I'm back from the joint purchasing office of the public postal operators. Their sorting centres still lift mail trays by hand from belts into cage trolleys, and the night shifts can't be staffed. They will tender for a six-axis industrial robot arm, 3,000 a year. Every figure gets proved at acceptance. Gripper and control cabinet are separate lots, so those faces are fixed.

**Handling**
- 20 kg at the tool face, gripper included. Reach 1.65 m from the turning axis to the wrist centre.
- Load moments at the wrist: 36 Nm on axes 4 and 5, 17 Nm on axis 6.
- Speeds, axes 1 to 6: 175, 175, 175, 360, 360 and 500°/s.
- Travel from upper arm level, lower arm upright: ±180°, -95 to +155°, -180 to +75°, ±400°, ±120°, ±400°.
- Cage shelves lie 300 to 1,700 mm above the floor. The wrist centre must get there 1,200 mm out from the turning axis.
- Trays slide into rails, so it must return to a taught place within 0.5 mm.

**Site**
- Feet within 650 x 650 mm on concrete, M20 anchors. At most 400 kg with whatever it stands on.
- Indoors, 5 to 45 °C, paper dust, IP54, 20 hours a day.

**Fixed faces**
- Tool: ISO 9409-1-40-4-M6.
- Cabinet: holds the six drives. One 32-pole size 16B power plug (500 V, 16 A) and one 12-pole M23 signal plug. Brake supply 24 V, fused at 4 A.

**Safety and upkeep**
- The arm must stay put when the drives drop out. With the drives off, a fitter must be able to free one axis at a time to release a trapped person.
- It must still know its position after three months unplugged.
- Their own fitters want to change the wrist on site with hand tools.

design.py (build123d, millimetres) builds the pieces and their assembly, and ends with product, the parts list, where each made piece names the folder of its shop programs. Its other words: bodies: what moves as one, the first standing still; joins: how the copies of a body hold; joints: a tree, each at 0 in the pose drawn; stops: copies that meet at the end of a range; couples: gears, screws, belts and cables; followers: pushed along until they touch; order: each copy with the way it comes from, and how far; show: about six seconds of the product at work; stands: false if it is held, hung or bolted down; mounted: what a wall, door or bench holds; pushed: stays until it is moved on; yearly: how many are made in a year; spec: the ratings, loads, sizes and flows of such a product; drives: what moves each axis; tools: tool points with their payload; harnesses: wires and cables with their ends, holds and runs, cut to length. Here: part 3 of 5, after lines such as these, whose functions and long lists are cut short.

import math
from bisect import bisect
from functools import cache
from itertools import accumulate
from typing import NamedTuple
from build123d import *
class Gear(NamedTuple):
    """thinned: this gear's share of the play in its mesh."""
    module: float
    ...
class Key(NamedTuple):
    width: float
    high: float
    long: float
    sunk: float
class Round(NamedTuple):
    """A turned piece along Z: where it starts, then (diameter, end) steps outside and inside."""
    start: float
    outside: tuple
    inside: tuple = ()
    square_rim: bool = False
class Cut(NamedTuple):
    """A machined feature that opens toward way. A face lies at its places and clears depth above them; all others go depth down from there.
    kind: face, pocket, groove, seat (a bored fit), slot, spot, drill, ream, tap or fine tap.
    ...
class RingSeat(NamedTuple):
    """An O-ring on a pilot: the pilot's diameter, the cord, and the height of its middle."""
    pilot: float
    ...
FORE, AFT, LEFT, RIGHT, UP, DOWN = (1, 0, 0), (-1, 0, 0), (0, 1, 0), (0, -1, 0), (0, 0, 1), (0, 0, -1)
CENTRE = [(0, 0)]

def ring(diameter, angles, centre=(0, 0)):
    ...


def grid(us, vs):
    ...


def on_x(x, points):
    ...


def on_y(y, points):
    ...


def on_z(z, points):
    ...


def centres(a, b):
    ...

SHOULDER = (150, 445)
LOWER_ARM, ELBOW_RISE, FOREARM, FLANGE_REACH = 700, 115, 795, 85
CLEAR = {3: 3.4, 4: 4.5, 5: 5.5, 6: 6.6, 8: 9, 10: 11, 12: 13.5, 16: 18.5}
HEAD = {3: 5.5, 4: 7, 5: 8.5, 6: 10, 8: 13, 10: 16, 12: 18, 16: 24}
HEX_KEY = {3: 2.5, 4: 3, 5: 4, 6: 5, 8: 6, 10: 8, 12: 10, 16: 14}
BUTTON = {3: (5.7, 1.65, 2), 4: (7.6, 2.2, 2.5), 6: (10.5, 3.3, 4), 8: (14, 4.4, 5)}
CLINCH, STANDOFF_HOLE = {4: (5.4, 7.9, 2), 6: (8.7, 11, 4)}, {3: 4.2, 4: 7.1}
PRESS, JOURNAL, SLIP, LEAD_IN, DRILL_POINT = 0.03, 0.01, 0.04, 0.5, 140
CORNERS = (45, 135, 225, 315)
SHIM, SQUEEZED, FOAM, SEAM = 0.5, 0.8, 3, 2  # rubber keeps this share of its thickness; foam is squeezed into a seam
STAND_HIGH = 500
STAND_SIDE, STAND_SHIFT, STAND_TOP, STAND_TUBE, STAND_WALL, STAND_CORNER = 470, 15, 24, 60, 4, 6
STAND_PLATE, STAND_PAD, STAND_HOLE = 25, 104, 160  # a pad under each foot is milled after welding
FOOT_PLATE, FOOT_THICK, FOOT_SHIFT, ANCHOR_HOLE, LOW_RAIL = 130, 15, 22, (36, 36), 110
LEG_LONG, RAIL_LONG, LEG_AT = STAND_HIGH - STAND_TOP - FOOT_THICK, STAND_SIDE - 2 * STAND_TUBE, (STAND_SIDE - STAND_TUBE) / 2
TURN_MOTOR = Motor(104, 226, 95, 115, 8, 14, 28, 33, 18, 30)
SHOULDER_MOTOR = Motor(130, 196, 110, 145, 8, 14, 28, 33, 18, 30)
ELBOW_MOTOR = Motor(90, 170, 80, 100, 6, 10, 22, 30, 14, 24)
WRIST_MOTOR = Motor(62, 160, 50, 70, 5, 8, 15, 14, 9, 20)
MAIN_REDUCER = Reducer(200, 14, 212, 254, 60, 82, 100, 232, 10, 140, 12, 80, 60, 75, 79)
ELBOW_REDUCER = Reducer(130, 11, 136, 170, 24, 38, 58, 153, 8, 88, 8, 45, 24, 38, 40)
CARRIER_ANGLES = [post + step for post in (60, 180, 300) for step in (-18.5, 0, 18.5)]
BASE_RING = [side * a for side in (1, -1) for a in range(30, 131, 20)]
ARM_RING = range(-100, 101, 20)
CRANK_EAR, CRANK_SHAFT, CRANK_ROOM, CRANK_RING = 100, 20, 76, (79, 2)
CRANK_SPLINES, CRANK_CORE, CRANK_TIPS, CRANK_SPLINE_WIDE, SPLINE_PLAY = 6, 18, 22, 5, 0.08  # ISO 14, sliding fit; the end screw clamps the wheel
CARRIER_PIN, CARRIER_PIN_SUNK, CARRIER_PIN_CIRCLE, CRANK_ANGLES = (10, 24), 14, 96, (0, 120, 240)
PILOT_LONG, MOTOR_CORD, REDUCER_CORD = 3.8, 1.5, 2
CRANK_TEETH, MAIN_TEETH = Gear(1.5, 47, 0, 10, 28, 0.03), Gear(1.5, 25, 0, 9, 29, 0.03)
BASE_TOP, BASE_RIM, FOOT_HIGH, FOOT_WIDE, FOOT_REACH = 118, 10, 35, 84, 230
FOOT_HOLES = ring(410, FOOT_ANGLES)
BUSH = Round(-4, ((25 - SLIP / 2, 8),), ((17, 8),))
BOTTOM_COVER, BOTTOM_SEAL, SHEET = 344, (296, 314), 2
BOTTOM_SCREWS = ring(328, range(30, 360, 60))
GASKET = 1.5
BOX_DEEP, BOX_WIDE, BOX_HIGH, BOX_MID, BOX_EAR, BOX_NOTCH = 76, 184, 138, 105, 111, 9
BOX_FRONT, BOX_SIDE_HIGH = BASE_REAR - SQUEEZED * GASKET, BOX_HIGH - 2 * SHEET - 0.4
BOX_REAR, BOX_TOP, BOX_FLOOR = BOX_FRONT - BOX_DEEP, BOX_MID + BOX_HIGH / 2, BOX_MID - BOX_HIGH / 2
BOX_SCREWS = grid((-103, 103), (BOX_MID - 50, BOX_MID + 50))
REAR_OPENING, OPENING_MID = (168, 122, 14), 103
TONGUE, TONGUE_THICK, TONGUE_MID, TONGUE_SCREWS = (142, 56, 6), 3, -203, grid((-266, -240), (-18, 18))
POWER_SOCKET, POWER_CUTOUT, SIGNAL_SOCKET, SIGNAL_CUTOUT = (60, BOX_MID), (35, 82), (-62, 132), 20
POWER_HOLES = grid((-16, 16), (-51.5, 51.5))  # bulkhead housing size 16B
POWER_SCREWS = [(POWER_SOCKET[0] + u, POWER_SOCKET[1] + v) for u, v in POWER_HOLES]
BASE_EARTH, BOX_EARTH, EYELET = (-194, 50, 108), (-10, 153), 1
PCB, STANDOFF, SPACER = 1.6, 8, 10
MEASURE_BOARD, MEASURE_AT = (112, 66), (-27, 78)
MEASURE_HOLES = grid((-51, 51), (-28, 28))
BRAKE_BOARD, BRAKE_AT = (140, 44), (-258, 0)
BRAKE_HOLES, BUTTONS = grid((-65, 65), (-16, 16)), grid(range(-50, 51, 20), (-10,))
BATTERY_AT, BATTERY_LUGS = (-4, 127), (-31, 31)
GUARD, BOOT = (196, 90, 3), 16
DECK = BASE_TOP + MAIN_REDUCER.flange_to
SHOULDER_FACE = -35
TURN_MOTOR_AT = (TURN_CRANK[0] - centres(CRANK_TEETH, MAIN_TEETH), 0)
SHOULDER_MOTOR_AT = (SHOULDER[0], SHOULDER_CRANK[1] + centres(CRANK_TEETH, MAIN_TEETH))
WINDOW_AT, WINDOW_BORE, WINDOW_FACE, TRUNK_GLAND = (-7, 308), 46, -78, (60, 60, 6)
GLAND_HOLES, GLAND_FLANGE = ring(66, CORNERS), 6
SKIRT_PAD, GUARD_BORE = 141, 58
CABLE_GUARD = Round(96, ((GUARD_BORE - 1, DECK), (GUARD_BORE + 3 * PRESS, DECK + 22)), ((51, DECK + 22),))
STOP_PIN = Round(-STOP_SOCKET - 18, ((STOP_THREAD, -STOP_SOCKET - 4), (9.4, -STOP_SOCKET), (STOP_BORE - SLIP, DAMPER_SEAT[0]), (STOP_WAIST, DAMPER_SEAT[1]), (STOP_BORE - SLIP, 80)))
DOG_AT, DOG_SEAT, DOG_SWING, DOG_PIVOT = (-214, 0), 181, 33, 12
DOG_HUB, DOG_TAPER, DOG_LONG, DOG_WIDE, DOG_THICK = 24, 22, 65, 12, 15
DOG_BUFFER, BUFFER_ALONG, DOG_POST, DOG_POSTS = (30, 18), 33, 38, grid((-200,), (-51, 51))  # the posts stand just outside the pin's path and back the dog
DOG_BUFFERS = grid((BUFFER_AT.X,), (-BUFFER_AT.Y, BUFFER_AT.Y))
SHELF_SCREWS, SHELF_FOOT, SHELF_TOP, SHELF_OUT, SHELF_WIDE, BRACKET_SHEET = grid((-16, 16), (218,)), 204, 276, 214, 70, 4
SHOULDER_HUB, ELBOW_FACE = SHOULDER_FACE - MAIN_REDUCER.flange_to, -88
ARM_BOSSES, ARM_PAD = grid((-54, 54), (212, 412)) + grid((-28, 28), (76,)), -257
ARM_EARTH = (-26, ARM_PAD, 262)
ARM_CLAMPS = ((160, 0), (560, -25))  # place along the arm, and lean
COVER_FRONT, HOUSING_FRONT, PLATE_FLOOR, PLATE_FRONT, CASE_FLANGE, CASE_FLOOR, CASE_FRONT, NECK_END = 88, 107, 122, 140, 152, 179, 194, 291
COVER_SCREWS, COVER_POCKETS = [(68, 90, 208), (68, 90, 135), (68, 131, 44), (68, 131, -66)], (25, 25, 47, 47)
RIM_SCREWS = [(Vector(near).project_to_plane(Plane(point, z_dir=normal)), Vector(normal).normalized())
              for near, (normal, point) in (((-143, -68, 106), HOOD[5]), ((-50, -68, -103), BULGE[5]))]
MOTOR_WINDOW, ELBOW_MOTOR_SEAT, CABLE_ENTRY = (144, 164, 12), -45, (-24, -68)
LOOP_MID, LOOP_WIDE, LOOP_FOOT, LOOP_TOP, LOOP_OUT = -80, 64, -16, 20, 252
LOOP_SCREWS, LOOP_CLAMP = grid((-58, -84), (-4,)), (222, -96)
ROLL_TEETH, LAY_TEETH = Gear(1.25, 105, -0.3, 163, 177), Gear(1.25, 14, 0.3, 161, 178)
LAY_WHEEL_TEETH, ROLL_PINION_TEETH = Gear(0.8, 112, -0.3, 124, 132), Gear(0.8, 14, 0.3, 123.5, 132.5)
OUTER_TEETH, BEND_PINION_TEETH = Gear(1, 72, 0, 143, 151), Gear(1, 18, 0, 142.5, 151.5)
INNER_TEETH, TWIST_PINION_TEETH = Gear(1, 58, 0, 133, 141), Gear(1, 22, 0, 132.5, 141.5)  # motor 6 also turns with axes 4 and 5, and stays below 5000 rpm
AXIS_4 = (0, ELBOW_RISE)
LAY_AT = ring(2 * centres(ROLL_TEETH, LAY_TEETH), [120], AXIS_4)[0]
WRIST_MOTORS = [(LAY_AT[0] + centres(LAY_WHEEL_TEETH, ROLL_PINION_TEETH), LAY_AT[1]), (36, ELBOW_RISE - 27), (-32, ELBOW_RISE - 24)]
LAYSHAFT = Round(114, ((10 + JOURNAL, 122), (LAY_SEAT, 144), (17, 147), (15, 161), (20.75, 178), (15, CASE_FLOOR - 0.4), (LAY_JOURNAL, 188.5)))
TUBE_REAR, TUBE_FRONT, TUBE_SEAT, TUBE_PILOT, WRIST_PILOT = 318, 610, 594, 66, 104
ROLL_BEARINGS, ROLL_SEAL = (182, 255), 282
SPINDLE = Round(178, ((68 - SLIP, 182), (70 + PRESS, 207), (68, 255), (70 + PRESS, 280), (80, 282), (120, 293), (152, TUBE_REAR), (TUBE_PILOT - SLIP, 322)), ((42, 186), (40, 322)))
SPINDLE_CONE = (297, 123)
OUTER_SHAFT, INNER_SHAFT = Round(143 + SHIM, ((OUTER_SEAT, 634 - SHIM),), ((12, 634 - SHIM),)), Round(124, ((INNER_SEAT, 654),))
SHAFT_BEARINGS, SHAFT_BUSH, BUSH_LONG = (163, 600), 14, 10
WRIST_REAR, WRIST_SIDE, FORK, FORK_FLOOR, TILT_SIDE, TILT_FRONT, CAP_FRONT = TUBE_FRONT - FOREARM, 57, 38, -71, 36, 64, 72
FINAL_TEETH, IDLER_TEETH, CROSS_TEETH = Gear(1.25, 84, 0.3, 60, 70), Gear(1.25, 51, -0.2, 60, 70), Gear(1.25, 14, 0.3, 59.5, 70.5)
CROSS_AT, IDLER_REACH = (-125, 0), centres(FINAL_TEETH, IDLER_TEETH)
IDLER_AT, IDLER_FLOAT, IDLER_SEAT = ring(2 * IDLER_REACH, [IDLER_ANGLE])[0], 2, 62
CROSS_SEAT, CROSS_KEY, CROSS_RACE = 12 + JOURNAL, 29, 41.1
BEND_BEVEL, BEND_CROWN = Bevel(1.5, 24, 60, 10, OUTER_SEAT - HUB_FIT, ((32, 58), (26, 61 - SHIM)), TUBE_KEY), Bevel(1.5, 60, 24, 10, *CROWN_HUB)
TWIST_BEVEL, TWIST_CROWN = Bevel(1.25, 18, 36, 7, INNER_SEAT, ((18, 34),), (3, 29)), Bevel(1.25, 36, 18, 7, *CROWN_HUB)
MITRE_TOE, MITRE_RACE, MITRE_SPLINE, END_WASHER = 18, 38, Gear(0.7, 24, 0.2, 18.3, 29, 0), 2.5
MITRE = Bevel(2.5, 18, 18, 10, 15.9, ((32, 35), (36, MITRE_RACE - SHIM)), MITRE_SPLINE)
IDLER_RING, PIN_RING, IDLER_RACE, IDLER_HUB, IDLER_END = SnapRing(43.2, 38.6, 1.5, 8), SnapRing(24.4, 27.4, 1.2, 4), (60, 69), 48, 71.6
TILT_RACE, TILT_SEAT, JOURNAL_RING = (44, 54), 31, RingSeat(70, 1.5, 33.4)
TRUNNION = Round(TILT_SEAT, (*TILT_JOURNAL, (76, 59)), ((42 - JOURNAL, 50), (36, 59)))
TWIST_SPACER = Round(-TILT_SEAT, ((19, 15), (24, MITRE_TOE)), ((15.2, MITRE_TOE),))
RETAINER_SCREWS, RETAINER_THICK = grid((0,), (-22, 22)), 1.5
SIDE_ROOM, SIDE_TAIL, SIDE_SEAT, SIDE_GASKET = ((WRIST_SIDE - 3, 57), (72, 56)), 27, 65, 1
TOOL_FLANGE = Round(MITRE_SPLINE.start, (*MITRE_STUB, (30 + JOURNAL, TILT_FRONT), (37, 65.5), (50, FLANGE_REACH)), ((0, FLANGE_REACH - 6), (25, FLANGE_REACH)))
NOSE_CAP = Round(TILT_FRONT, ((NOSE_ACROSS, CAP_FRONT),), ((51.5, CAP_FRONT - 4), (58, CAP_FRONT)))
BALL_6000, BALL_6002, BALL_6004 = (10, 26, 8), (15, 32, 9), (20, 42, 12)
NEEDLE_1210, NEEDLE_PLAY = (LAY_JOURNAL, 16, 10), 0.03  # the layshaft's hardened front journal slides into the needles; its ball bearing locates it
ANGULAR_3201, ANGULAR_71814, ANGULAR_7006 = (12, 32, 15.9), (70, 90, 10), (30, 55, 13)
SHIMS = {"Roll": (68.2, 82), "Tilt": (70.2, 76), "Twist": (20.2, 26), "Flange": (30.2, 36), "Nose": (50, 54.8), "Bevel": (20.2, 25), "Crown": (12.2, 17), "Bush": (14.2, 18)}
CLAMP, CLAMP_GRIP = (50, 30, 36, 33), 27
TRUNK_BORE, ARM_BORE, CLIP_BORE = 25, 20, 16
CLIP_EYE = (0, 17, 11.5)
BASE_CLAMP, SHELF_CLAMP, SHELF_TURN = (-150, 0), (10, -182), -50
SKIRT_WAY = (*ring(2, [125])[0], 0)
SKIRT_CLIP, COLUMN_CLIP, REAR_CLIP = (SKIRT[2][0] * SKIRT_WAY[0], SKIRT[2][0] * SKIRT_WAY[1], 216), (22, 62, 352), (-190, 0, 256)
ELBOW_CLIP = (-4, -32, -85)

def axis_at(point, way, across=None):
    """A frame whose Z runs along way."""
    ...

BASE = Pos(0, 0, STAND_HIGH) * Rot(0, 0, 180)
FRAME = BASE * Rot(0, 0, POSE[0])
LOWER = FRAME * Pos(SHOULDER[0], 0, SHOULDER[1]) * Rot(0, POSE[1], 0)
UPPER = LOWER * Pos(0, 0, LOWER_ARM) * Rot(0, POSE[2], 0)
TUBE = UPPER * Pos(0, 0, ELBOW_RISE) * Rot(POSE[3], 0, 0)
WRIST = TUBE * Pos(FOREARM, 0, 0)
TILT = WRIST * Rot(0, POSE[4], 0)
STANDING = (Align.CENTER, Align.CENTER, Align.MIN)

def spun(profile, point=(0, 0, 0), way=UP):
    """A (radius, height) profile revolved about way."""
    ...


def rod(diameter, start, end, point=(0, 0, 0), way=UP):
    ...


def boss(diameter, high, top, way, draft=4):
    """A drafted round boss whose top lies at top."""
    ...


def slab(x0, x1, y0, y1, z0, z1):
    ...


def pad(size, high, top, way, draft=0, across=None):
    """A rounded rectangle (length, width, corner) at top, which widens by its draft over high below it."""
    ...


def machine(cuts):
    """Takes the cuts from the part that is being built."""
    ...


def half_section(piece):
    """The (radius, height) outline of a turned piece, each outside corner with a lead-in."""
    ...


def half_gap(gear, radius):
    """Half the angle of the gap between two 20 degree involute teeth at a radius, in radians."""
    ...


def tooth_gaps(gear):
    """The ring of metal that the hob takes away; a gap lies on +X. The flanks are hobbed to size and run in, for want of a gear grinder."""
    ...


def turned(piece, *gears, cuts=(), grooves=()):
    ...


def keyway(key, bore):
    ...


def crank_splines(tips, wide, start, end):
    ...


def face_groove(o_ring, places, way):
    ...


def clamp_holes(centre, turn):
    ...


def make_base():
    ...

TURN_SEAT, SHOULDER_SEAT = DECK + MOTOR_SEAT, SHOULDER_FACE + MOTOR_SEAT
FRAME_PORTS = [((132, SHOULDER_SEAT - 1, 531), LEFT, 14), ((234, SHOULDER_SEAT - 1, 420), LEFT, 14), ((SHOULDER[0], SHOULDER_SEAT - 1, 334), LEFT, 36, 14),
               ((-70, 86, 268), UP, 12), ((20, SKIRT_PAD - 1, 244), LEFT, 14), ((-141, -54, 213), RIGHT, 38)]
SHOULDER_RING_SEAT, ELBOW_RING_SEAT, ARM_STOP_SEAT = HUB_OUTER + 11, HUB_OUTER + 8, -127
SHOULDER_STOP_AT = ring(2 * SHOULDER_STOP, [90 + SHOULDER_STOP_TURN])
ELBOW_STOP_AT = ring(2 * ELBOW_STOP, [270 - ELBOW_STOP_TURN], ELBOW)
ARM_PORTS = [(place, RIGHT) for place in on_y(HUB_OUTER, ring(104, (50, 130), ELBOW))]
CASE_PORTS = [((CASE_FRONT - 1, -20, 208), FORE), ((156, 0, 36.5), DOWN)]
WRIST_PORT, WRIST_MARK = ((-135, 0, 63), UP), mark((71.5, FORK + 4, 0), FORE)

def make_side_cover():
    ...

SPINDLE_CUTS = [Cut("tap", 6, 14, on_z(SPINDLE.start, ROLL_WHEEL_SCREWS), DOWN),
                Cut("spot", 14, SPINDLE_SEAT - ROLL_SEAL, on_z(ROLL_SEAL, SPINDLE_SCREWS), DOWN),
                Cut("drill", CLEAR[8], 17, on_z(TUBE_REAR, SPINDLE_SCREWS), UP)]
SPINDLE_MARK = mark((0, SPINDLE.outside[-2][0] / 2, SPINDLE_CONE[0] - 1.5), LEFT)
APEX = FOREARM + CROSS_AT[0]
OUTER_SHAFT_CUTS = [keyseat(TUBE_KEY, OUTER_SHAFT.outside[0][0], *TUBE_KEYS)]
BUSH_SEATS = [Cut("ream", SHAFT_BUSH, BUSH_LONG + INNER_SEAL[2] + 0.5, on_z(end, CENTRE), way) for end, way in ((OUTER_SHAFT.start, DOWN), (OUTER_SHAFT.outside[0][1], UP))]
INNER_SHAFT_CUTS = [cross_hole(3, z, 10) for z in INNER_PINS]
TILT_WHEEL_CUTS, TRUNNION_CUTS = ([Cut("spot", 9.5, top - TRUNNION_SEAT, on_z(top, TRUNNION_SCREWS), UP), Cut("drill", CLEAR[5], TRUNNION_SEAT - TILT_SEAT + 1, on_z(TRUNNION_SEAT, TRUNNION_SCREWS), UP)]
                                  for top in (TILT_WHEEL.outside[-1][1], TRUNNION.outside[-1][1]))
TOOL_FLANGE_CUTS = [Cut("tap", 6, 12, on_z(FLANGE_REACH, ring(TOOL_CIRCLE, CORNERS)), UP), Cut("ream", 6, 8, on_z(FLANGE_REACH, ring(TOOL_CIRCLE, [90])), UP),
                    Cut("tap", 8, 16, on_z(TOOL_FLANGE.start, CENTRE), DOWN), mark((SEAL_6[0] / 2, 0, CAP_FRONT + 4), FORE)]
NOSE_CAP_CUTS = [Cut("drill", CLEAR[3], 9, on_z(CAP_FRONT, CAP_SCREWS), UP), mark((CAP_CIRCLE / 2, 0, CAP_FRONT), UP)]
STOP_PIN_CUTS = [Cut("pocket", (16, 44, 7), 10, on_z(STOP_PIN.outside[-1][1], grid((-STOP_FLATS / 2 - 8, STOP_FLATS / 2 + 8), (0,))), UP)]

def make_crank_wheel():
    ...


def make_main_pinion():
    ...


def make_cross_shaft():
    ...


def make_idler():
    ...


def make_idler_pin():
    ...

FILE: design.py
def make_twist_spacer():
    return turned(TWIST_SPACER)


def make_trunnion():
    return turned(TRUNNION, cuts=TRUNNION_CUTS)


def make_tool_flange():
    return turned(TOOL_FLANGE, MITRE_SPLINE, cuts=TOOL_FLANGE_CUTS)


def make_nose_cap():
    return turned(NOSE_CAP, cuts=NOSE_CAP_CUTS)


def make_stop_pin():
    return turned(STOP_PIN, cuts=STOP_PIN_CUTS)


def make_guide_bush():
    return turned(BUSH)


def make_cable_guard():
    return turned(CABLE_GUARD)


def spindle_section():
    """The spindle's collar is a cone that leads from the neck to the tube."""
    outline, collar = half_section(SPINDLE), SPINDLE.outside[-2][0] / 2
    edge = outline.index((collar, TUBE_REAR - LEAD_IN))
    return [*outline[:edge], (collar, SPINDLE_CONE[0]), (SPINDLE_CONE[1] / 2, TUBE_REAR), *outline[edge + 2:]]


def make_roll_spindle():
    with BuildPart() as spindle:
        with BuildSketch(Plane.XZ):
            Polygon(*spindle_section(), align=None)
        revolve(axis=Axis.Z)
        machine([*SPINDLE_CUTS, SPINDLE_MARK])
    return spindle.part


def drive_shaft(shaft, cuts):
    with BuildPart() as solid:
        with BuildSketch(Plane.XY.offset(shaft.start)):
            Circle(shaft.outside[0][0] / 2)
            for bore, _ in shaft.inside:
                Circle(bore / 2, mode=Mode.SUBTRACT)
        extrude(amount=shaft.outside[0][1] - shaft.start)
        machine(cuts)
    return solid.part


def make_outer_shaft():
    return drive_shaft(OUTER_SHAFT, OUTER_SHAFT_CUTS + BUSH_SEATS)


def make_inner_shaft():
    return drive_shaft(INNER_SHAFT, INNER_SHAFT_CUTS)


# ======== Stand and sheet metal

def plate(size, thick, holes=(), centre=(0, 0), cuts=()):
    """A flat piece on z = 0: a disc or a rounded rectangle, with (size, places) holes."""
    with BuildPart() as solid:
        with BuildSketch():
            for shape, places, mode in [(size, [centre], Mode.ADD), *((*hole, Mode.SUBTRACT) for hole in holes)]:
                with Locations(*places):
                    if isinstance(shape, tuple):
                        RectangleRounded(*shape, mode=mode)
                    else:
                        Circle(shape / 2, mode=mode)
        extrude(amount=thick)
        machine(cuts)
    return solid.part


STAND_TOP_CUTS = [Cut("tap", 16, STAND_PLATE + 5, on_z(STAND_PLATE, FOOT_HOLES), UP), Cut("pocket", STAND_PAD, STAND_PLATE - STAND_TOP, on_z(STAND_PLATE, FOOT_HOLES), UP),
                  Cut("seat", 25, 4, on_z(STAND_TOP, FOOT_HOLES[1:]), UP)]
TOP_BLANK = dict(size=(STAND_SIDE, STAND_SIDE, STAND_CORNER), holes=[(STAND_HOLE, CENTRE)], centre=(STAND_SHIFT, 0))
FOOT_BLANK = dict(size=(FOOT_PLATE, FOOT_PLATE, 10), thick=FOOT_THICK, holes=[(22, [ANCHOR_HOLE])])
BOTTOM_BLANK = dict(size=BOTTOM_COVER, thick=SHEET, holes=[(CLEAR[6], BOTTOM_SCREWS)])
TONGUE_BLANK = dict(size=TONGUE, thick=TONGUE_THICK, centre=(TONGUE_MID, 0), holes=[(CLEAR[4], TONGUE_SCREWS), (CLINCH[6][0], clamp_holes(BASE_CLAMP, 0))])
GASKET_BLANK = dict(size=(2 * BOX_EAR, BOX_HIGH + 2, 4), thick=GASKET, centre=(0, BOX_MID), holes=[(CLEAR[6], BOX_SCREWS), (REAR_OPENING, [(0, OPENING_MID)])])
GUARD_BLANK = dict(size=(*GUARD[:2], 6), thick=GUARD[2], centre=(0, 17), holes=[(CLEAR[3], BRAKE_HOLES), (BOOT + 0.6, BUTTONS)])
DOG_FLANK = [(0, DOG_HUB / 2), (DOG_TAPER, DOG_WIDE / 2), (DOG_LONG, DOG_WIDE / 2)]
DOG_CUTS = [Cut("ream", DOG_PIVOT, DOG_THICK + 2, on_z(DOG_THICK, CENTRE), UP)]
RETAINER_BLANK = dict(size=(36, 53, 17), thick=RETAINER_THICK, holes=[(CLEAR[4], RETAINER_SCREWS), (27, CENTRE)])


def make_stand_top():
    return plate(**TOP_BLANK, thick=STAND_PLATE, cuts=STAND_TOP_CUTS)


def make_stand_foot():
    return plate(**FOOT_BLANK)


def square_tube(length):
    with BuildPart() as tube:
        with BuildSketch():
            RectangleRounded(STAND_TUBE, STAND_TUBE, STAND_CORNER)
            offset(amount=-STAND_WALL, mode=Mode.SUBTRACT)
        extrude(amount=length)
    return tube.part


def make_stand_leg():
    return square_tube(LEG_LONG)


def make_stand_rail():
    return square_tube(RAIL_LONG)


def make_stop_dog():
    with BuildPart() as dog:
        with BuildSketch():
            with BuildLine():
                Polyline(*DOG_FLANK)
                mirror(about=Plane.XZ)
                CenterArc((0, 0), DOG_HUB / 2, 90, 180)
                CenterArc((DOG_LONG, 0), DOG_WIDE / 2, -90, 180)
            make_face()
        extrude(amount=DOG_THICK, dir=UP)
        machine(DOG_CUTS)
    return dog.part


def make_trunk_tongue():
    return plate(**TONGUE_BLANK)


def make_bottom_cover():
    return plate(**BOTTOM_BLANK)


def make_box_gasket():
    return plate(**GASKET_BLANK)


def make_button_guard():
    return plate(**GUARD_BLANK)


def make_bearing_retainer():
    return plate(**RETAINER_BLANK)


def folded(middle_line, thick, plane, width):
    """A strip along a line of square bends, each of one thickness inside radius, centred on plane."""
    with BuildPart() as strip:
        with BuildSketch(plane):
            with BuildLine():
                FilletPolyline(*middle_line, radius=1.5 * thick)
            trace(line_width=thick)
        extrude(amount=width / 2, both=True)
    return strip.part


def pierce(diameter, places, way):
    """Through holes in the sheet of the part that is being built."""
    add([rod(diameter, -5, 5, place, way) for place in places], mode=Mode.SUBTRACT)


MEASURE_POSTS = [(MEASURE_AT[0] + u, MEASURE_AT[1] + v) for u, v in MEASURE_HOLES]
BATTERY_POSTS = [(BATTERY_AT[0] + u, BATTERY_AT[1]) for u in BATTERY_LUGS]
BOX_REAR_HOLES = [(STANDOFF_HOLE[3], MEASURE_POSTS + BATTERY_POSTS), (CLINCH[4][0], POWER_SCREWS), (SIGNAL_CUTOUT + 0.4, [SIGNAL_SOCKET]), (4, [BOX_EARTH])]
BOX_TOP_HOLES = [(size, [(BRAKE_AT[0] - v, u) for u, v in places]) for size, places in ((CLEAR[3], BRAKE_HOLES), (10, BUTTONS))]


def make_connector_box():
    """Its four corner seams and their reliefs are TIG-welded shut after bending; the beads are not drawn."""
    rear, front, side, roof = BOX_REAR + SHEET / 2, BOX_FRONT - SHEET / 2, (BOX_WIDE - SHEET) / 2, (BOX_HIGH - SHEET) / 2
    with BuildPart() as box:
        add(folded([(front, -BOX_EAR), (front, -side), (rear, -side), (rear, side), (front, side), (front, BOX_EAR)], SHEET, Plane.XY.offset(BOX_MID), BOX_HIGH - BOX_NOTCH))
        add(folded([(BOX_FRONT, BOX_MID - roof), (rear, BOX_MID - roof), (rear, BOX_MID + roof), (BOX_FRONT, BOX_MID + roof)], SHEET, Plane.XZ, BOX_WIDE - BOX_NOTCH))
        for way in (1, -1):
            add(folded([(front, way * BOX_EAR), (front, way * side), (BOX_REAR + BOX_NOTCH / 2, way * side)], SHEET, Plane.XY.offset(BOX_MID), BOX_SIDE_HIGH))
            add(slab(BOX_REAR + BOX_NOTCH / 2, BOX_FRONT, -BOX_WIDE / 2, BOX_WIDE / 2, BOX_MID + way * roof - SHEET / 2, BOX_MID + way * roof + SHEET / 2))
        add(pad((*POWER_CUTOUT, 2), 10, (BOX_REAR - 5, *POWER_SOCKET), AFT), mode=Mode.SUBTRACT)
        pierce(CLEAR[6], on_x(front, BOX_SCREWS), FORE)
        for size, places in BOX_REAR_HOLES:
            pierce(size, on_x(BOX_REAR, places), FORE)
        for size, places in BOX_TOP_HOLES:
            pierce(size, on_z(BOX_TOP, places), UP)
        pierce(STANDOFF_HOLE[4], on_z(BOX_FLOOR, TONGUE_SCREWS), UP)
    return box.part


def make_frame_shelf():
    wall, top = -SKIRT_PAD - BRACKET_SHEET / 2, SHELF_TOP - BRACKET_SHEET / 2
    with BuildPart() as shelf:
        add(folded([(wall, SHELF_FOOT), (wall, top), (-SHELF_OUT, top)], BRACKET_SHEET, Plane.YZ, SHELF_WIDE))
        pierce(CLEAR[6], on_y(wall, SHELF_SCREWS), LEFT)
        pierce(CLINCH[6][0], on_z(top, clamp_holes(SHELF_CLAMP, SHELF_TURN)), UP)
    return shelf.part


def make_loop_bracket():
    wall, top = HOUSING_FRONT + BRACKET_SHEET / 2, LOOP_TOP - BRACKET_SHEET / 2
    with BuildPart() as bracket:
        add(folded([(wall, LOOP_FOOT), (wall, top), (LOOP_OUT, top)], BRACKET_SHEET, Plane.XZ.offset(-LOOP_MID), LOOP_WIDE))
        pierce(CLEAR[6], on_x(wall, LOOP_SCREWS), FORE)
        pierce(CLINCH[6][0], on_z(top, clamp_holes(LOOP_CLAMP, 90)), UP)
    return bracket.part


def make_measurement_board():
    return plate((*MEASURE_BOARD, 2), PCB, [(3.2, MEASURE_HOLES)])


def make_brake_board():
    return plate((*BRAKE_BOARD, 2), PCB, [(3.2, BRAKE_HOLES)])


# ======== Bought units

def sleeve(bore, outside, start, end):
    with BuildPart() as solid:
        with BuildSketch(Plane.XY.offset(start)):
            Circle(outside / 2)
            Circle(bore / 2, mode=Mode.SUBTRACT)
        extrude(amount=end - start)
    return solid.part


def motor_ring(m):
    return RingSeat(m.pilot, MOTOR_CORD, -PILOT_LONG / 2)


def case_ring(r):
    return RingSeat(r.case, REDUCER_CORD, -r.flange_to - 5)


CARRIER_RING = RingSeat(ELBOW_REDUCER.plate, REDUCER_CORD, -4)


def ring_groove(seat):
    (outside, start), (floor, end) = seat.steps(seat.pilot + 1)
    return sleeve(floor, outside, start, end)


def make_o_ring(bore, cord):
    with BuildPart() as o_ring:
        Torus((bore + cord) / 2, cord / 2)
    return o_ring.part


def make_shim(name):
    return sleeve(*SHIMS[name], 0, SHIM)


def make_snap_ring(size):
    bore, outside = sorted((size.floor, size.edge))
    with BuildPart() as snap_ring:
        with BuildSketch():
            Circle(outside / 2)
            Circle(bore / 2, mode=Mode.SUBTRACT)
            Rectangle(outside, size.gap, align=(Align.MIN, Align.CENTER), mode=Mode.SUBTRACT)
        extrude(amount=size.thick)
    return snap_ring.part


def motor_sockets(m):
    """Mouth and way out of the power and the resolver socket: on the side of the large motors, on the end of the small ones."""
    if m is WRIST_MOTOR:
        return [((0, y, m.length + 6), UP) for y in (-11, 11)]
    return [((m.square / 2 + 6, y, m.length - 30), FORE) for y in (-12, 12)]


def make_motor_stator(m):
    """Case, winding and end cover. The flange lies on z = 0 and the shaft points to -z."""
    screws = ring(m.bolt_circle, CORNERS)
    with BuildPart() as case:
        with BuildSketch() as outline:
            Rectangle(m.square, m.square)
            chamfer(outline.vertices(), 0.08 * m.square)
            with Locations(*screws):
                Circle(CLEAR[m.screw] / 2, mode=Mode.SUBTRACT)
        extrude(amount=m.flange)
        for start, end, less in ((m.flange, m.length - 52, 3), (m.length - 52, m.length - 10, 0), (m.length - 10, m.length - 9, 2), (m.length - 9, m.length, 0)):
            with BuildSketch(Plane.XY.offset(start)) as outline:
                Rectangle(m.square - less, m.square - less)
                chamfer(outline.vertices(), 0.19 * m.square)
                with Locations(*screws):
                    Circle(HEAD[m.screw] / 2 + 1, mode=Mode.SUBTRACT)
            extrude(amount=end - start)
        with Locations(*on_z(m.length, ring(0.84 * m.square, range(0, 360, 90)))):
            Cylinder(0.035 * m.square, 2, align=STANDING)
        add(rod(m.pilot - SLIP, -PILOT_LONG, 0))
        if m is not WRIST_MOTOR:
            add(ring_groove(motor_ring(m)), mode=Mode.SUBTRACT)
        add([rod(18, -8, 0, mouth, way) if m.square > 100 else pad((18, 18, 2), 8, mouth, way) for mouth, way in motor_sockets(m)])
        for bore, start, end in ((m.shaft + 0.1, -PILOT_LONG, m.length - 14), (0.5 * m.square + 1, 22, m.length - 82),
                                 (0.7 * m.square, m.length - 72, m.length - 44), (0.5 * m.square, m.length - 36, m.length - 18)):
            add(rod(bore, start, end), mode=Mode.SUBTRACT)
    return case.part


def make_motor_rotor(m):
    with BuildPart() as rotor:
        add(rod(m.shaft, -m.nose, m.length - 16))
        add(rod(0.5 * m.square, 22.1, m.length - 82.1))
        add(rod(m.socket, -m.nose, m.socket_depth - m.nose), mode=Mode.SUBTRACT)
    return rotor.part


def make_motor_brake(m):
    return sleeve(m.shaft + 0.6, 0.7 * m.square, m.length - 72, m.length - 44)


def make_motor_resolver(m):
    return sleeve(m.shaft + 0.6, 0.5 * m.square, m.length - 36, m.length - 18)


def reducer_levels(r):
    """Heights of the faces of the two main bearings, from the far end."""
    wide = round(0.18 * r.length)
    return -r.length + 4, -r.length + 4 + wide, -r.plate_thick - 4 - wide, -r.plate_thick - 4


def carrier_posts(r, room=0):
    with BuildSketch() as posts:
        for angle in (60, 180, 300):
            SlotArc(Edge.make_circle(r.carrier_circle / 2, start_angle=angle - 19, end_angle=angle + 19), 1.7 * r.carrier_screw + 2 * room)
        with Locations(*ring(2 * r.crank, CRANK_ANGLES)):
            Circle(0.12 * r.crank + 2 * room)
    return posts.sketch


def make_reducer_case(r):
    _, low, high, _ = reducer_levels(r)
    with BuildPart() as case:
        add(sleeve(r.case - 10, r.case - SLIP, -r.length, -r.plate_thick - 1))
        add(ring_groove(case_ring(r)), mode=Mode.SUBTRACT)
        with BuildSketch(Plane.XY.offset(-r.flange_to)):
            Circle(r.flange / 2)
            Circle(r.case / 2 - 2, mode=Mode.SUBTRACT)
            with Locations(*ring(r.flange_circle, ARM_RING)):
                Circle(r.flange_screw / 2, mode=Mode.SUBTRACT)
            if r is MAIN_REDUCER:
                with Locations(*ring(r.flange_circle, BASE_RING)):
                    Circle(CLEAR[r.flange_screw] / 2, mode=Mode.SUBTRACT)
        extrude(amount=r.flange_to - r.flange_from)
        with BuildSketch(Plane.XY.offset(low + 0.05)):
            Circle(r.case / 2 - 2)
            Circle(r.case / 2 - 7, mode=Mode.SUBTRACT)
            with PolarLocations(r.case / 2 - 7, r.pins):
                Circle(2)
        extrude(amount=high - low - 0.1)
    return case.part


def make_reducer_carrier(r):
    _, low, high, _ = reducer_levels(r)
    with BuildPart() as carrier:
        add(rod(r.plate - SLIP, -r.plate_thick, 0))
        add(rod(0.82 * r.case - 0.1, high, -r.plate_thick))
        add(rod(0.82 * r.case - 0.1, 2 - r.length, low))
        extrude(Pos(0, 0, low) * carrier_posts(r), amount=high - low)
        if r is MAIN_REDUCER:
            add(rod(CRANK_EAR, -r.plate_thick, 0, (r.crank, 0, 0)))
            add(rod(CRANK_SHAFT + 0.1, 6 - r.length, 0, (r.crank, 0, 0)), mode=Mode.SUBTRACT)
            machine([face_groove(CRANK_RING, [(r.crank, 0, 0)], UP)])
        else:
            machine([Cut("spot", CARRIER_PIN[0], CARRIER_PIN[1] - CARRIER_PIN_SUNK + 0.5, on_z(0, ring(CARRIER_PIN_CIRCLE, CRANK_ANGLES)), UP)])
            add(ring_groove(CARRIER_RING), mode=Mode.SUBTRACT)
        add(rod(r.hollow, -r.length, 0), mode=Mode.SUBTRACT)
        for place in on_z(0, ring(r.carrier_circle, CARRIER_ANGLES)):
            add([rod(CLEAR[r.carrier_screw], -r.grip, 0, place), rod(HEAD[r.carrier_screw] + 0.6, -r.length, -r.grip, place)], mode=Mode.SUBTRACT)
    return carrier.part


def make_reducer_bearing(r):
    far, low, _, _ = reducer_levels(r)
    return sleeve(0.82 * r.case, r.case - 10, 0, low - far)


def make_reducer_disc(r):
    """A cycloidal disc, drawn clear of the pins."""
    _, low, high, _ = reducer_levels(r)
    lobes = r.pins - 1
    rim = [ring(r.case - 23 + (0, 2.2, 0, -2.2)[k % 4], [90 * k / lobes], (1, 0))[0] for k in range(4 * lobes + 1)]
    with BuildPart() as disc:
        with BuildSketch():
            add(Face(Wire([Edge.make_three_point_arc(*rim[k:k + 3]) for k in range(0, 4 * lobes, 2)])))
            Circle(r.hollow / 2 + 2, mode=Mode.SUBTRACT)
            add(carrier_posts(r, 1), mode=Mode.SUBTRACT)
        extrude(amount=(high - low) / 2 - 0.5)
    return disc.part


def make_key(size):
    """It lies along Z, sunk into a shaft whose surface is at x = 0."""
    with BuildPart() as key:
        with BuildSketch(Plane.YZ.offset(-size.sunk)):
            SlotOverall(size.long, size.width, rotation=90)
        extrude(amount=size.high)
    return key.part


def make_reducer_crank():
    end = CRANK_TEETH.end - 0.5
    with BuildPart() as crank:
        add(rod(CRANK_SHAFT, 6.1 - MAIN_REDUCER.length, 0.1))
        add(rod(28, 0.1, CRANK_TEETH.start))
        add([rod(CRANK_CORE, CRANK_TEETH.start, end), *crank_splines(CRANK_TIPS - 0.4, CRANK_SPLINE_WIDE - SPLINE_PLAY, CRANK_TEETH.start, end)])
        add(rod(8, 10, 30), mode=Mode.SUBTRACT)
    return crank.part


def make_reducer_input():
    seat = ELBOW_MOTOR_SEAT - ELBOW_FACE - ELBOW_MOTOR.nose
    return turned(Round(-54, ((ELBOW_REDUCER.hollow - 1, -42), (18, seat), (ELBOW_MOTOR.socket + 0.025, seat + 22))))


def make_bevel_gear(b):
    """A straight bevel gear. All come finished from a gear maker, as no machine here generates them."""
    cone = math.atan2(b.teeth, b.mate)
    slant, back = b.module * math.hypot(b.teeth, b.mate) / 2, b.module * b.teeth / 2 / math.cos(cone)
    toe = 1 - b.face / slant

    def heel(height):
        return slant * math.sin(cone) + height * math.cos(cone), slant * math.cos(cone) - height * math.sin(cone)

    tip, root = heel(b.module), heel(-2 * b.module)
    dish, shoulder = [toe * v for v in heel(-1.6 * b.module)], root[1] + (2 if b.teeth > b.mate else 0)
    hub = [point for (d, end), start in zip(b.hub, [shoulder, *(end for _, end in b.hub)]) for point in ((d / 2, start), (d / 2, end))]
    rim = [*grid((b.bore / 2, dish[0]), (math.ceil(dish[1]),)), (toe * tip[0], toe * tip[1]), tip, root, *([(root[0] - 4, shoulder)] if b.teeth > b.mate else [])]
    flank = []
    for height in (-1.25, -0.8, -0.4, 0, 0.55, 1.15):
        radius = back + height * b.module
        angle = half_gap(Gear(b.module, b.teeth / math.cos(cone), 0, 0, b.face), radius)
        out, along = heel(radius * math.cos(angle) - back)
        flank.append((out, radius * math.sin(angle), along))
    outline = [Vector(x, -y, z) for x, y, z in flank[::-1]] + [Vector(p) for p in flank]
    near, far = ([p * scale for p in outline] for scale in (toe - 0.04, 1.02))
    sides = [(near[k - 1], near[k], far[k], far[k - 1]) for k in range(len(outline))]
    gap = Solid(Shell([Face(Wire.make_polygon(corners)) for corners in (near, far, *sides)]))
    with BuildPart() as gear:
        add(spun([*rim, *hub, (b.bore / 2, b.hub[-1][1])]))
        add([Rot(0, 0, 360 * k / b.teeth) * gap for k in range(b.teeth)], mode=Mode.SUBTRACT, clean=False)
        if isinstance(b.drive, Gear):
            spline = b.drive._replace(start=MITRE_TOE - 1, end=MITRE_RACE, thinned=-JOURNAL)
            add(rod(BALL_6004[0], spline.start, spline.end) - tooth_gaps(spline), mode=Mode.SUBTRACT, clean=False)
        elif isinstance(b.drive, Key):
            add(keyway(b.drive, b.bore), mode=Mode.SUBTRACT, clean=False)
        else:
            add(rod(b.drive[0], -20, 20, (0, 0, b.drive[1]), FORE), mode=Mode.SUBTRACT, clean=False)
    return gear.part


def make_inner_ring(size):
    return sleeve(size[0], size[0] + 0.32 * (size[1] - size[0]), 0, size[2])


def make_outer_ring(size):
    return sleeve(size[0] + 0.32 * (size[1] - size[0]) + 0.1, size[1], 0, size[2])


def make_needle_bearing(size):
    """Cup, cage and needles as one."""
    return sleeve(size[0] + NEEDLE_PLAY, size[1], 0, size[2])


def make_seal(size):
    bore, outside, wide = size[0] / 2, size[1] / 2, size[2]
    lip = min(1, (outside - bore) / 4)
    with BuildPart() as seal:
        with BuildSketch(Plane.XZ):
            Polygon((outside, 0), (outside, wide), (bore + lip, wide), (bore, 1.5 * lip), (bore + 0.5 * lip, 0.5 * lip), (bore + 1.5 * lip, 0.5 * lip),
                    (bore + 2 * lip, wide - 1.5 * lip), (outside - 1.2 * lip, wide - 1.5 * lip), (outside - 1.2 * lip, 0), align=None)
        revolve(axis=Axis.Z)
    return seal.part


def hex_socket(across, top, depth):
    with BuildSketch(Plane.XY.offset(top)) as socket:
        RegularPolygon(across / 2, 6, major_radius=False)
    extrude(socket.sketch, amount=-depth, mode=Mode.SUBTRACT)


@cache
def make_cap_screw(d, length):
    with BuildPart() as screw:
        Cylinder(HEAD[d] / 2, d, align=STANDING)
        add(rod(d, -length, 0))
        hex_socket(HEX_KEY[d], d, 0.55 * d)
    return screw.part


@cache
def make_button_screw(d, length):
    head, high, key = BUTTON[d]
    with BuildPart() as screw:
        add(spun([(0, -length), (d / 2, -length), (d / 2, 0), (head / 2, 0), (head / 2, 0.2 * high), (0.4 * head, 0.65 * high), (0.25 * head, high), (0, high)]))
        hex_socket(key, high, 0.6 * high)
    return screw.part


def make_shoulder_screw():
    with BuildPart() as screw:
        add(turned(Round(-16, ((10, 0), (DOG_PIVOT - SLIP, 16), (18, 25)))))
        hex_socket(6, 25, 5)
    return screw.part


def make_dog_buffer():
    return turned(Round(2, (DOG_BUFFER,)))


def make_dog_buffer_stud():
    return turned(Round(-10, ((8, 0), (DOG_BUFFER[0] - 14, 2))))


def make_dowel(d, length):
    with BuildPart() as dowel:
        Cylinder(d / 2, length, align=STANDING)
        chamfer(dowel.edges().filter_by(GeomType.CIRCLE), d / 10)
    return dowel.part


def make_spring_pin(d, length):
    return turned(Round(0, ((d + 2 * PRESS, length),), ((0.6 * d, length),)))


def make_clinch_nut(d):
    shank, outside, high = CLINCH[d]
    with BuildPart() as nut:
        add([sleeve(d, shank, -0.9, 0), sleeve(d, outside, 0, high)])
    return nut.part


def make_button_boot():
    return spun([(0, 1.3), (3, 1.3), (5, 0), (BOOT / 2, 0), (BOOT / 2, 0.5), (5.2, 0.5), (3, 2), (0, 2)])


def make_shaft_bush():
    return turned(Round(-BUSH_LONG, ((SHAFT_BUSH + PRESS, 0), (18, 1.95)), ((10 + SLIP, 1.95),)))


def make_oil_plug():
    with BuildPart() as plug:
        Cylinder(8.5, 3, align=STANDING)
        add(rod(12, -12, 0))
        hex_socket(6, 3, 7)
    return plug.part


def make_clamp(bore):
    """The bundle runs along X."""
    length, width, high, _ = CLAMP
    with BuildPart() as clamp:
        add(pad((width, length, 6), high, (0, 0, high), UP))
        add(rod(bore, -width, width, (0, 0, high / 2), FORE), mode=Mode.SUBTRACT)
        with Locations(*on_z(high, clamp_holes((0, 0), 0))):
            CounterBoreHole(CLEAR[6] / 2, 5.5, high - CLAMP_GRIP)
    return clamp.part


def make_clip():
    """A rubber-lined P-clip; its screw stands on Z and the bundle runs along X."""
    with BuildPart() as clip:
        add(pad((13, CLIP_EYE[1] + 6, 3), 2, (0, CLIP_EYE[1] / 2 - 3, 2), UP))
        add(rod(CLIP_BORE + 6, -6.5, 6.5, CLIP_EYE, FORE))
        add([rod(CLIP_BORE, -7, 7, CLIP_EYE, FORE), rod(CLEAR[6], 0, 2)], mode=Mode.SUBTRACT)
    return clip.part


def make_gland():
    with BuildPart() as gland:
        for start, high in ((0, 5), (9, 14)):
            with BuildSketch(Plane.XY.offset(start)):
                RegularPolygon(16, 6, major_radius=False)
            extrude(amount=high)
        add(spun([(0, -12), (12.5, -12), (12.5, 23), (15, 23), (12, 29), (0, 29)]))
        add(rod(ARM_BORE, -12, 29), mode=Mode.SUBTRACT)
    return gland.part


def make_trunk_gland_gasket():
    """Its lip closes round the sleeve."""
    return plate(TRUNK_GLAND, GASKET, [(CLEAR[5], GLAND_HOLES), (TRUNK_BORE - 3, CENTRE)])


def make_trunk_gland():
    with BuildPart() as gland:
        add(plate(TRUNK_GLAND, GLAND_FLANGE, [(CLEAR[5], GLAND_HOLES)]))
        add(boss(38, 10, (0, 0, GLAND_FLANGE + 10), UP, 10))
        add(rod(TRUNK_BORE, 0, GLAND_FLANGE + 10), mode=Mode.SUBTRACT)
    return gland.part


def make_power_socket():
    """Bulkhead housing with its crimp insert; the panel lies at z = 0."""
    with BuildPart() as socket:
        add(plate((43.4, 113, 4), 4, [(CLEAR[4], POWER_HOLES)]))
        add(pad((43, 93, 5), 24, (0, 0, 28), UP))
        add(pad((POWER_CUTOUT[0] - 2, POWER_CUTOUT[1] - 2, 2), 6, (0, 0, 0), UP))
    return socket.part


def make_power_hood():
    with BuildPart() as hood:
        add(pad((37, 87, 8), 42, (0, 0, 70), UP, 4))
        add(pad((52, 14, 3), 16, (0, 0, 44), UP))
        add(rod(32, 70, 92))
    return hood.part

def make_signal_socket():
    return turned(Round(-12, ((SIGNAL_CUTOUT, 0), (28, 4), (23, 22)), ((0, 10), (18, 22))))


def make_nut(bore, across, high):
    with BuildPart() as nut:
        with BuildSketch():
            RegularPolygon(across / 2, 6, major_radius=False)
            Circle(bore / 2, mode=Mode.SUBTRACT)
        extrude(amount=high)
    return nut.part


def make_battery():
    with BuildPart() as battery:
        add(plate((70, 18, 3), 2, [(CLEAR[3], grid(BATTERY_LUGS, (0,)))]))
        add(pad((53, 18, 3), 16, (0, 0, 18), UP))
    return battery.part


# ======== Places in the product

def toward(frame, way):
    return (frame * Pos(way)).position - frame.position


def spot(frame, point):
    return (frame * Pos(point)).position


def each(frame, points, way, across=None):
    return [frame * axis_at(point, way, across) for point in points]


def meshed(place, teeth, mate, mate_teeth):
    """The place of a gear, turned by less than half a pitch so that it meshes with its mate."""
    def bearing(of, to):
        line = toward(to, UP) if abs(toward(of, UP).dot(toward(to, UP))) < 0.5 else to.position - of.position
        return math.degrees(math.atan2(line.dot(toward(of, LEFT)), line.dot(toward(of, FORE))))

    return place * Rot(0, 0, (bearing(place, mate) + bearing(mate, place) * mate_teeth / teeth) % (360 / teeth) - 180 / teeth)


def across_pin(place, height, length):
    return place * axis_at((-length / 2, 0, height), FORE)


SIDES = (RIGHT, LEFT)
STAND = BASE * Pos(STAND_SHIFT, 0, -STAND_HIGH)
QUARTERS = [STAND * Rot(0, 0, 90 * k) for k in range(4)]
CARRIERS = [FRAME * axis_at((0, 0, DECK), UP, AFT), *each(FRAME, on_y(SHOULDER_FACE, [SHOULDER]), LEFT, DOWN)]
CASES = [BASE * Pos(0, 0, DECK), *each(LOWER, on_y(SHOULDER_FACE, CENTRE), LEFT, DOWN)]
CRANKS = [carrier * Pos(MAIN_REDUCER.crank, 0, 0) for carrier in CARRIERS]
MAIN_AXES = [crank * Pos(way * centres(CRANK_TEETH, MAIN_TEETH), 0, 0) for crank, way in zip(CRANKS, (1, -1))]
MAIN_PINIONS = [meshed(axis, MAIN_TEETH.teeth, crank, CRANK_TEETH.teeth) for axis, crank in zip(MAIN_AXES, CRANKS)]
ELBOW_CARRIER, ELBOW_CASE = UPPER * axis_at((0, ELBOW_FACE, 0), LEFT, UP), LOWER * axis_at((0, ELBOW_FACE, LOWER_ARM), LEFT, UP)
MOTORS = [*each(FRAME, on_z(TURN_SEAT, [TURN_MOTOR_AT]), UP, LEFT), *each(FRAME, on_y(SHOULDER_SEAT, [SHOULDER_MOTOR_AT]), LEFT, AFT),
          UPPER * axis_at((0, ELBOW_MOTOR_SEAT, 0), LEFT, DOWN), *each(UPPER, on_x(HOUSING_FRONT, WRIST_MOTORS), AFT)]
MOTOR_SIZES = [TURN_MOTOR, SHOULDER_MOTOR, ELBOW_MOTOR, *[WRIST_MOTOR] * 3]
MOTOR_SCREWS = [each(place, on_z(m.flange, ring(m.bolt_circle, CORNERS)), UP) for place, m in zip(MOTORS, MOTOR_SIZES)]
ROLL, NECK_AXIS = TUBE * axis_at((0, 0, 0), FORE), UPPER * axis_at((0, *AXIS_4), FORE)
LAY = meshed(UPPER * axis_at((0, *LAY_AT), FORE), LAY_TEETH.teeth, ROLL, ROLL_TEETH.teeth)
FINALS = [TILT * axis_at((0, 0, 0), way) for way in SIDES]
CHEEKS = [WRIST * axis_at((0, 0, 0), way) for way in SIDES]
IDLERS = [meshed(WRIST * axis_at(*on_y(0, [IDLER_AT]), way), IDLER_TEETH.teeth, final, FINAL_TEETH.teeth) for way, final in zip(SIDES, FINALS)]
CROSSES = [meshed(cheek * Pos(CROSS_AT), CROSS_TEETH.teeth, idler, IDLER_TEETH.teeth) for cheek, idler in zip(CHEEKS, IDLERS)]
BEVELS = [meshed(WRIST * axis_at((CROSS_AT[0], 0, 0), AFT, DOWN), b.teeth, cross, b.mate) for b, cross in zip((BEND_BEVEL, TWIST_BEVEL), CROSSES)]
OUTER, INNER = (bevel * Rot(180, 0, 0) * Pos(0, 0, -APEX) for bevel in BEVELS)
PINIONS = [meshed(UPPER * axis_at((0, *at), FORE), pinion.teeth, shaft, wheel.teeth) for at, pinion, shaft, wheel in
           zip(WRIST_MOTORS, (ROLL_PINION_TEETH, BEND_PINION_TEETH, TWIST_PINION_TEETH), (LAY, OUTER, INNER), (LAY_WHEEL_TEETH, OUTER_TEETH, INNER_TEETH))]
NOSE = TILT * axis_at((0, 0, 0), FORE)
TOOL_MITRE = NOSE * Rot(0, 0, 2 * 360 / MITRE_SPLINE.teeth)
ROLL_RACES = [ROLL * Pos(0, 0, x) for x in ROLL_BEARINGS]
LAY_RACES = [LAY * Pos(0, 0, x) for x in (LAYSHAFT.start, CASE_FLOOR)]
SHAFT_RACES = [ROLL * Pos(0, 0, x) for x in SHAFT_BEARINGS]
CROSS_RACES = [cross * Pos(0, 0, CROSS_RACE) for cross in CROSSES]
IDLER_RACES, IDLER_GROOVES = ([idler * Pos(0, 0, z) for idler in IDLERS] for z in IDLER_RACE)
TILT_RACES = [final * Pos(0, 0, TILT_RACE[0]) for final in FINALS]
TWIST_RACE, TAIL_RACE = FINALS[1] * Pos(0, 0, MITRE_RACE), FINALS[0] * Pos(0, 0, TILT_SEAT)
TUBE_ENDS = [OUTER * axis_at((0, 0, OUTER_SHAFT.start), DOWN), OUTER * Pos(0, 0, OUTER_SHAFT.outside[0][1])]
FLANGE_RACES = [NOSE * Pos(0, 0, TILT_FRONT - k * ANGULAR_7006[2]) for k in (1, 2)]
SHOULDER_PIN, ELBOW_BUMPER = each(LOWER, on_y(ARM_STOP_SEAT, SHOULDER_STOP_AT + ELBOW_STOP_AT), LEFT)
OIL_PLUGS = [*(FRAME * axis_at(*port[:2]) for port in FRAME_PORTS), *(UPPER * axis_at(*port) for port in CASE_PORTS), WRIST * axis_at(*WRIST_PORT),
             *(LOWER * axis_at(*port) for port in ARM_PORTS)]
SIDE_COVERS = [cheek * Pos(0, 0, SQUEEZED * SIDE_GASKET) for cheek in CHEEKS]
COVER_SEATS = [*each(UPPER, COVER_SCREWS, LEFT), *(UPPER * axis_at(point, tuple(way), way.cross(Vector(LEFT))) for point, way in RIM_SCREWS)]
TONGUE_PLACE, WINDOW_PLACE = BASE * Pos(0, 0, BOX_FLOOR + STANDOFF), FRAME * axis_at(*on_y(WINDOW_FACE, [WINDOW_AT]), RIGHT)
GLAND_PLACE = WINDOW_PLACE * Pos(0, 0, SQUEEZED * GASKET)
CLAMPS = [TONGUE_PLACE * Pos(*BASE_CLAMP, TONGUE_THICK), FRAME * Pos(*SHELF_CLAMP, SHELF_TOP) * Rot(0, 0, SHELF_TURN),
          *(LOWER * axis_at((0, ARM_PAD, z), RIGHT) * Rot(0, 0, 90 + lean) for z, lean in ARM_CLAMPS), UPPER * Pos(*LOOP_CLAMP, LOOP_TOP) * Rot(0, 0, 90)]
CLIPS = [FRAME * axis_at(REAR_CLIP, AFT, LEFT), FRAME * axis_at(SKIRT_CLIP, SKIRT_WAY, Vector(UP).cross(Vector(SKIRT_WAY))),
         FRAME * axis_at(COLUMN_CLIP, LEFT, DOWN), UPPER * axis_at(ELBOW_CLIP, LEFT, AFT)]
DOG = BASE * Pos(*DOG_AT, DOG_SEAT)
PANEL = BASE * axis_at((BOX_REAR, 0, 0), FORE)
POWER_PLACE, SIGNAL_PLACE = each(BASE, on_x(BOX_REAR, [POWER_SOCKET, SIGNAL_SOCKET]), AFT)
EARTH_BOSSES, EARTH_STUD = [BASE * axis_at(BASE_EARTH, AFT), LOWER * axis_at(ARM_EARTH, RIGHT)], PANEL * Pos(BOX_EARTH)
BUTTON_PLACE = BASE * axis_at((*BRAKE_AT, BOX_TOP), UP, LEFT)

if __name__ == "__main__":
    stand_leg, stand_rail, stand_foot, guide_bush, stop_pin = make_stand_leg(), make_stand_rail(), make_stand_foot(), make_guide_bush(), make_stop_pin()
    crank_wheel, main_pinion, cross_shaft, idler, idler_pin = make_crank_wheel(), make_main_pinion(), make_cross_shaft(), make_idler(), make_idler_pin()
    main_case, main_carrier, main_disc = make_reducer_case(MAIN_REDUCER), make_reducer_carrier(MAIN_REDUCER), make_reducer_disc(MAIN_REDUCER)
    elbow_disc, side_cover, mitre, oil_plug, arm_clamp = make_reducer_disc(ELBOW_REDUCER), make_side_cover(), make_bevel_gear(MITRE), make_oil_plug(), make_clamp(ARM_BORE)

    def discs(carrier, r):
        _, low, high, _ = reducer_levels(r)
        return [carrier * Pos(0, 0, low), carrier * Pos(0, 0, (low + high) / 2 + 0.5) * Rot(0, 0, 120)]

    def carrier_screws(carrier, r):
        return each(carrier, on_z(-r.grip, ring(r.carrier_circle, CARRIER_ANGLES)), DOWN)

    def placed(places, piece):
        return [place * piece for place in places]

    def o_rings(places, seat):
        return placed([place * Pos(0, 0, seat.height) for place in places], make_o_ring(*seat.size))

    assembly = Compound(children=[
        BASE * Pos(0, 0, -STAND_TOP) * make_stand_top(),  # Stand top-1
        *[q * Pos(LEG_AT, LEG_AT, FOOT_THICK) * stand_leg for q in QUARTERS],  # Stand leg
        *[q * axis_at((-RAIL_LONG / 2, LEG_AT, z), FORE) * stand_rail for z in (STAND_HIGH - STAND_TOP - STAND_TUBE / 2, LOW_RAIL) for q in QUARTERS],  # Stand rail
        *[q * Pos(LEG_AT + FOOT_SHIFT, LEG_AT + FOOT_SHIFT, 0) * stand_foot for q in QUARTERS],  # Stand foot
        *placed(each(BASE, on_z(0, FOOT_HOLES[1:]), UP), guide_bush),  # Guide bush
        BASE * make_base(),  # Base-1
        *placed(each(BASE, on_z(FOOT_HIGH, FOOT_HOLES), UP), sleeve(17, 30, 0, 3)),  # Foot washer
        *placed(each(BASE, on_z(FOOT_HIGH + 3, FOOT_HOLES), UP), make_cap_screw(16, 60)),  # Foot screw
        DOG * make_stop_dog(),  # Stop dog-1
        *placed(each(BASE, on_z(DOG_SEAT, DOG_BUFFERS), UP), make_dog_buffer()),  # Dog buffer
        *placed(each(BASE, on_z(DOG_SEAT, DOG_BUFFERS), UP), make_dog_buffer_stud()),  # Dog buffer stud
        DOG * make_shoulder_screw(),  # Dog screw-1
        *placed([place * Pos(0, 0, EYELET) for place in EARTH_BOSSES], make_button_screw(6, 10)),  # Earth screw
        BASE * Pos(0, 0, BASE_RIM) * sleeve(*BOTTOM_SEAL, 0, FOAM),  # Bottom seal-1
        BASE * Pos(0, 0, BASE_RIM - SHEET) * make_bottom_cover(),  # Bottom cover-1
        *placed(each(BASE, on_z(BASE_RIM - SHEET, BOTTOM_SCREWS), DOWN), make_button_screw(6, 12)),  # Bottom screw
        BASE * axis_at((BOX_FRONT, 0, 0), FORE) * make_box_gasket(),  # Box gasket-1
        BASE * make_connector_box(),  # Connector box-1
        *placed(each(BASE, on_x(BOX_FRONT - SHEET, BOX_SCREWS), AFT), make_cap_screw(6, 16)),  # Box screw
        EARTH_STUD * rod(4, 0, 10),  # Earth stud-1
        EARTH_STUD * Pos(0, 0, SHEET + EYELET) * make_nut(4, 7, 5),  # Earth nut-1
        POWER_PLACE * make_power_socket(),  # Power socket-1
        POWER_PLACE * make_power_hood(),  # Power hood-1
        *placed(each(PANEL, on_z(SHEET, POWER_SCREWS), UP), make_clinch_nut(4)),  # Socket clinch nut
        *placed(each(PANEL, on_z(-4, POWER_SCREWS), DOWN), make_cap_screw(4, 10)),  # Socket screw
        SIGNAL_PLACE * make_signal_socket(),  # Signal socket-1
        PANEL * Pos(*SIGNAL_SOCKET, SHEET) * make_nut(SIGNAL_CUTOUT, 24, 4),  # Signal socket nut-1
        *placed(each(PANEL, on_z(0, MEASURE_POSTS + BATTERY_POSTS), UP), sleeve(3, STANDOFF_HOLE[3], 0, STANDOFF)),  # Standoff
        PANEL * Pos(*MEASURE_AT, STANDOFF) * make_measurement_board(),  # Measurement board-1
        PANEL * Pos(*BATTERY_AT, STANDOFF) * make_battery(),  # Battery-1
        *placed(each(PANEL, on_z(STANDOFF + PCB, MEASURE_POSTS) + on_z(STANDOFF + 2, BATTERY_POSTS), UP), make_button_screw(3, 6)),  # Board screw
        *placed(each(TONGUE_PLACE, on_z(-STANDOFF, TONGUE_SCREWS), UP), sleeve(4, STANDOFF_HOLE[4], 0, STANDOFF)),  # Tongue standoff
        TONGUE_PLACE * make_trunk_tongue(),  # Trunk tongue-1
        *placed(each(TONGUE_PLACE, on_z(TONGUE_THICK, TONGUE_SCREWS), UP), make_button_screw(4, 10)),  # Tongue screw
        BUTTON_PLACE * Pos(0, 0, -SHEET - SPACER - PCB) * make_brake_board(),  # Brake board-1
        *placed(each(BUTTON_PLACE, on_z(-SHEET - SPACER, BRAKE_HOLES), UP), make_nut(3, 5.5, SPACER)),  # Board spacer
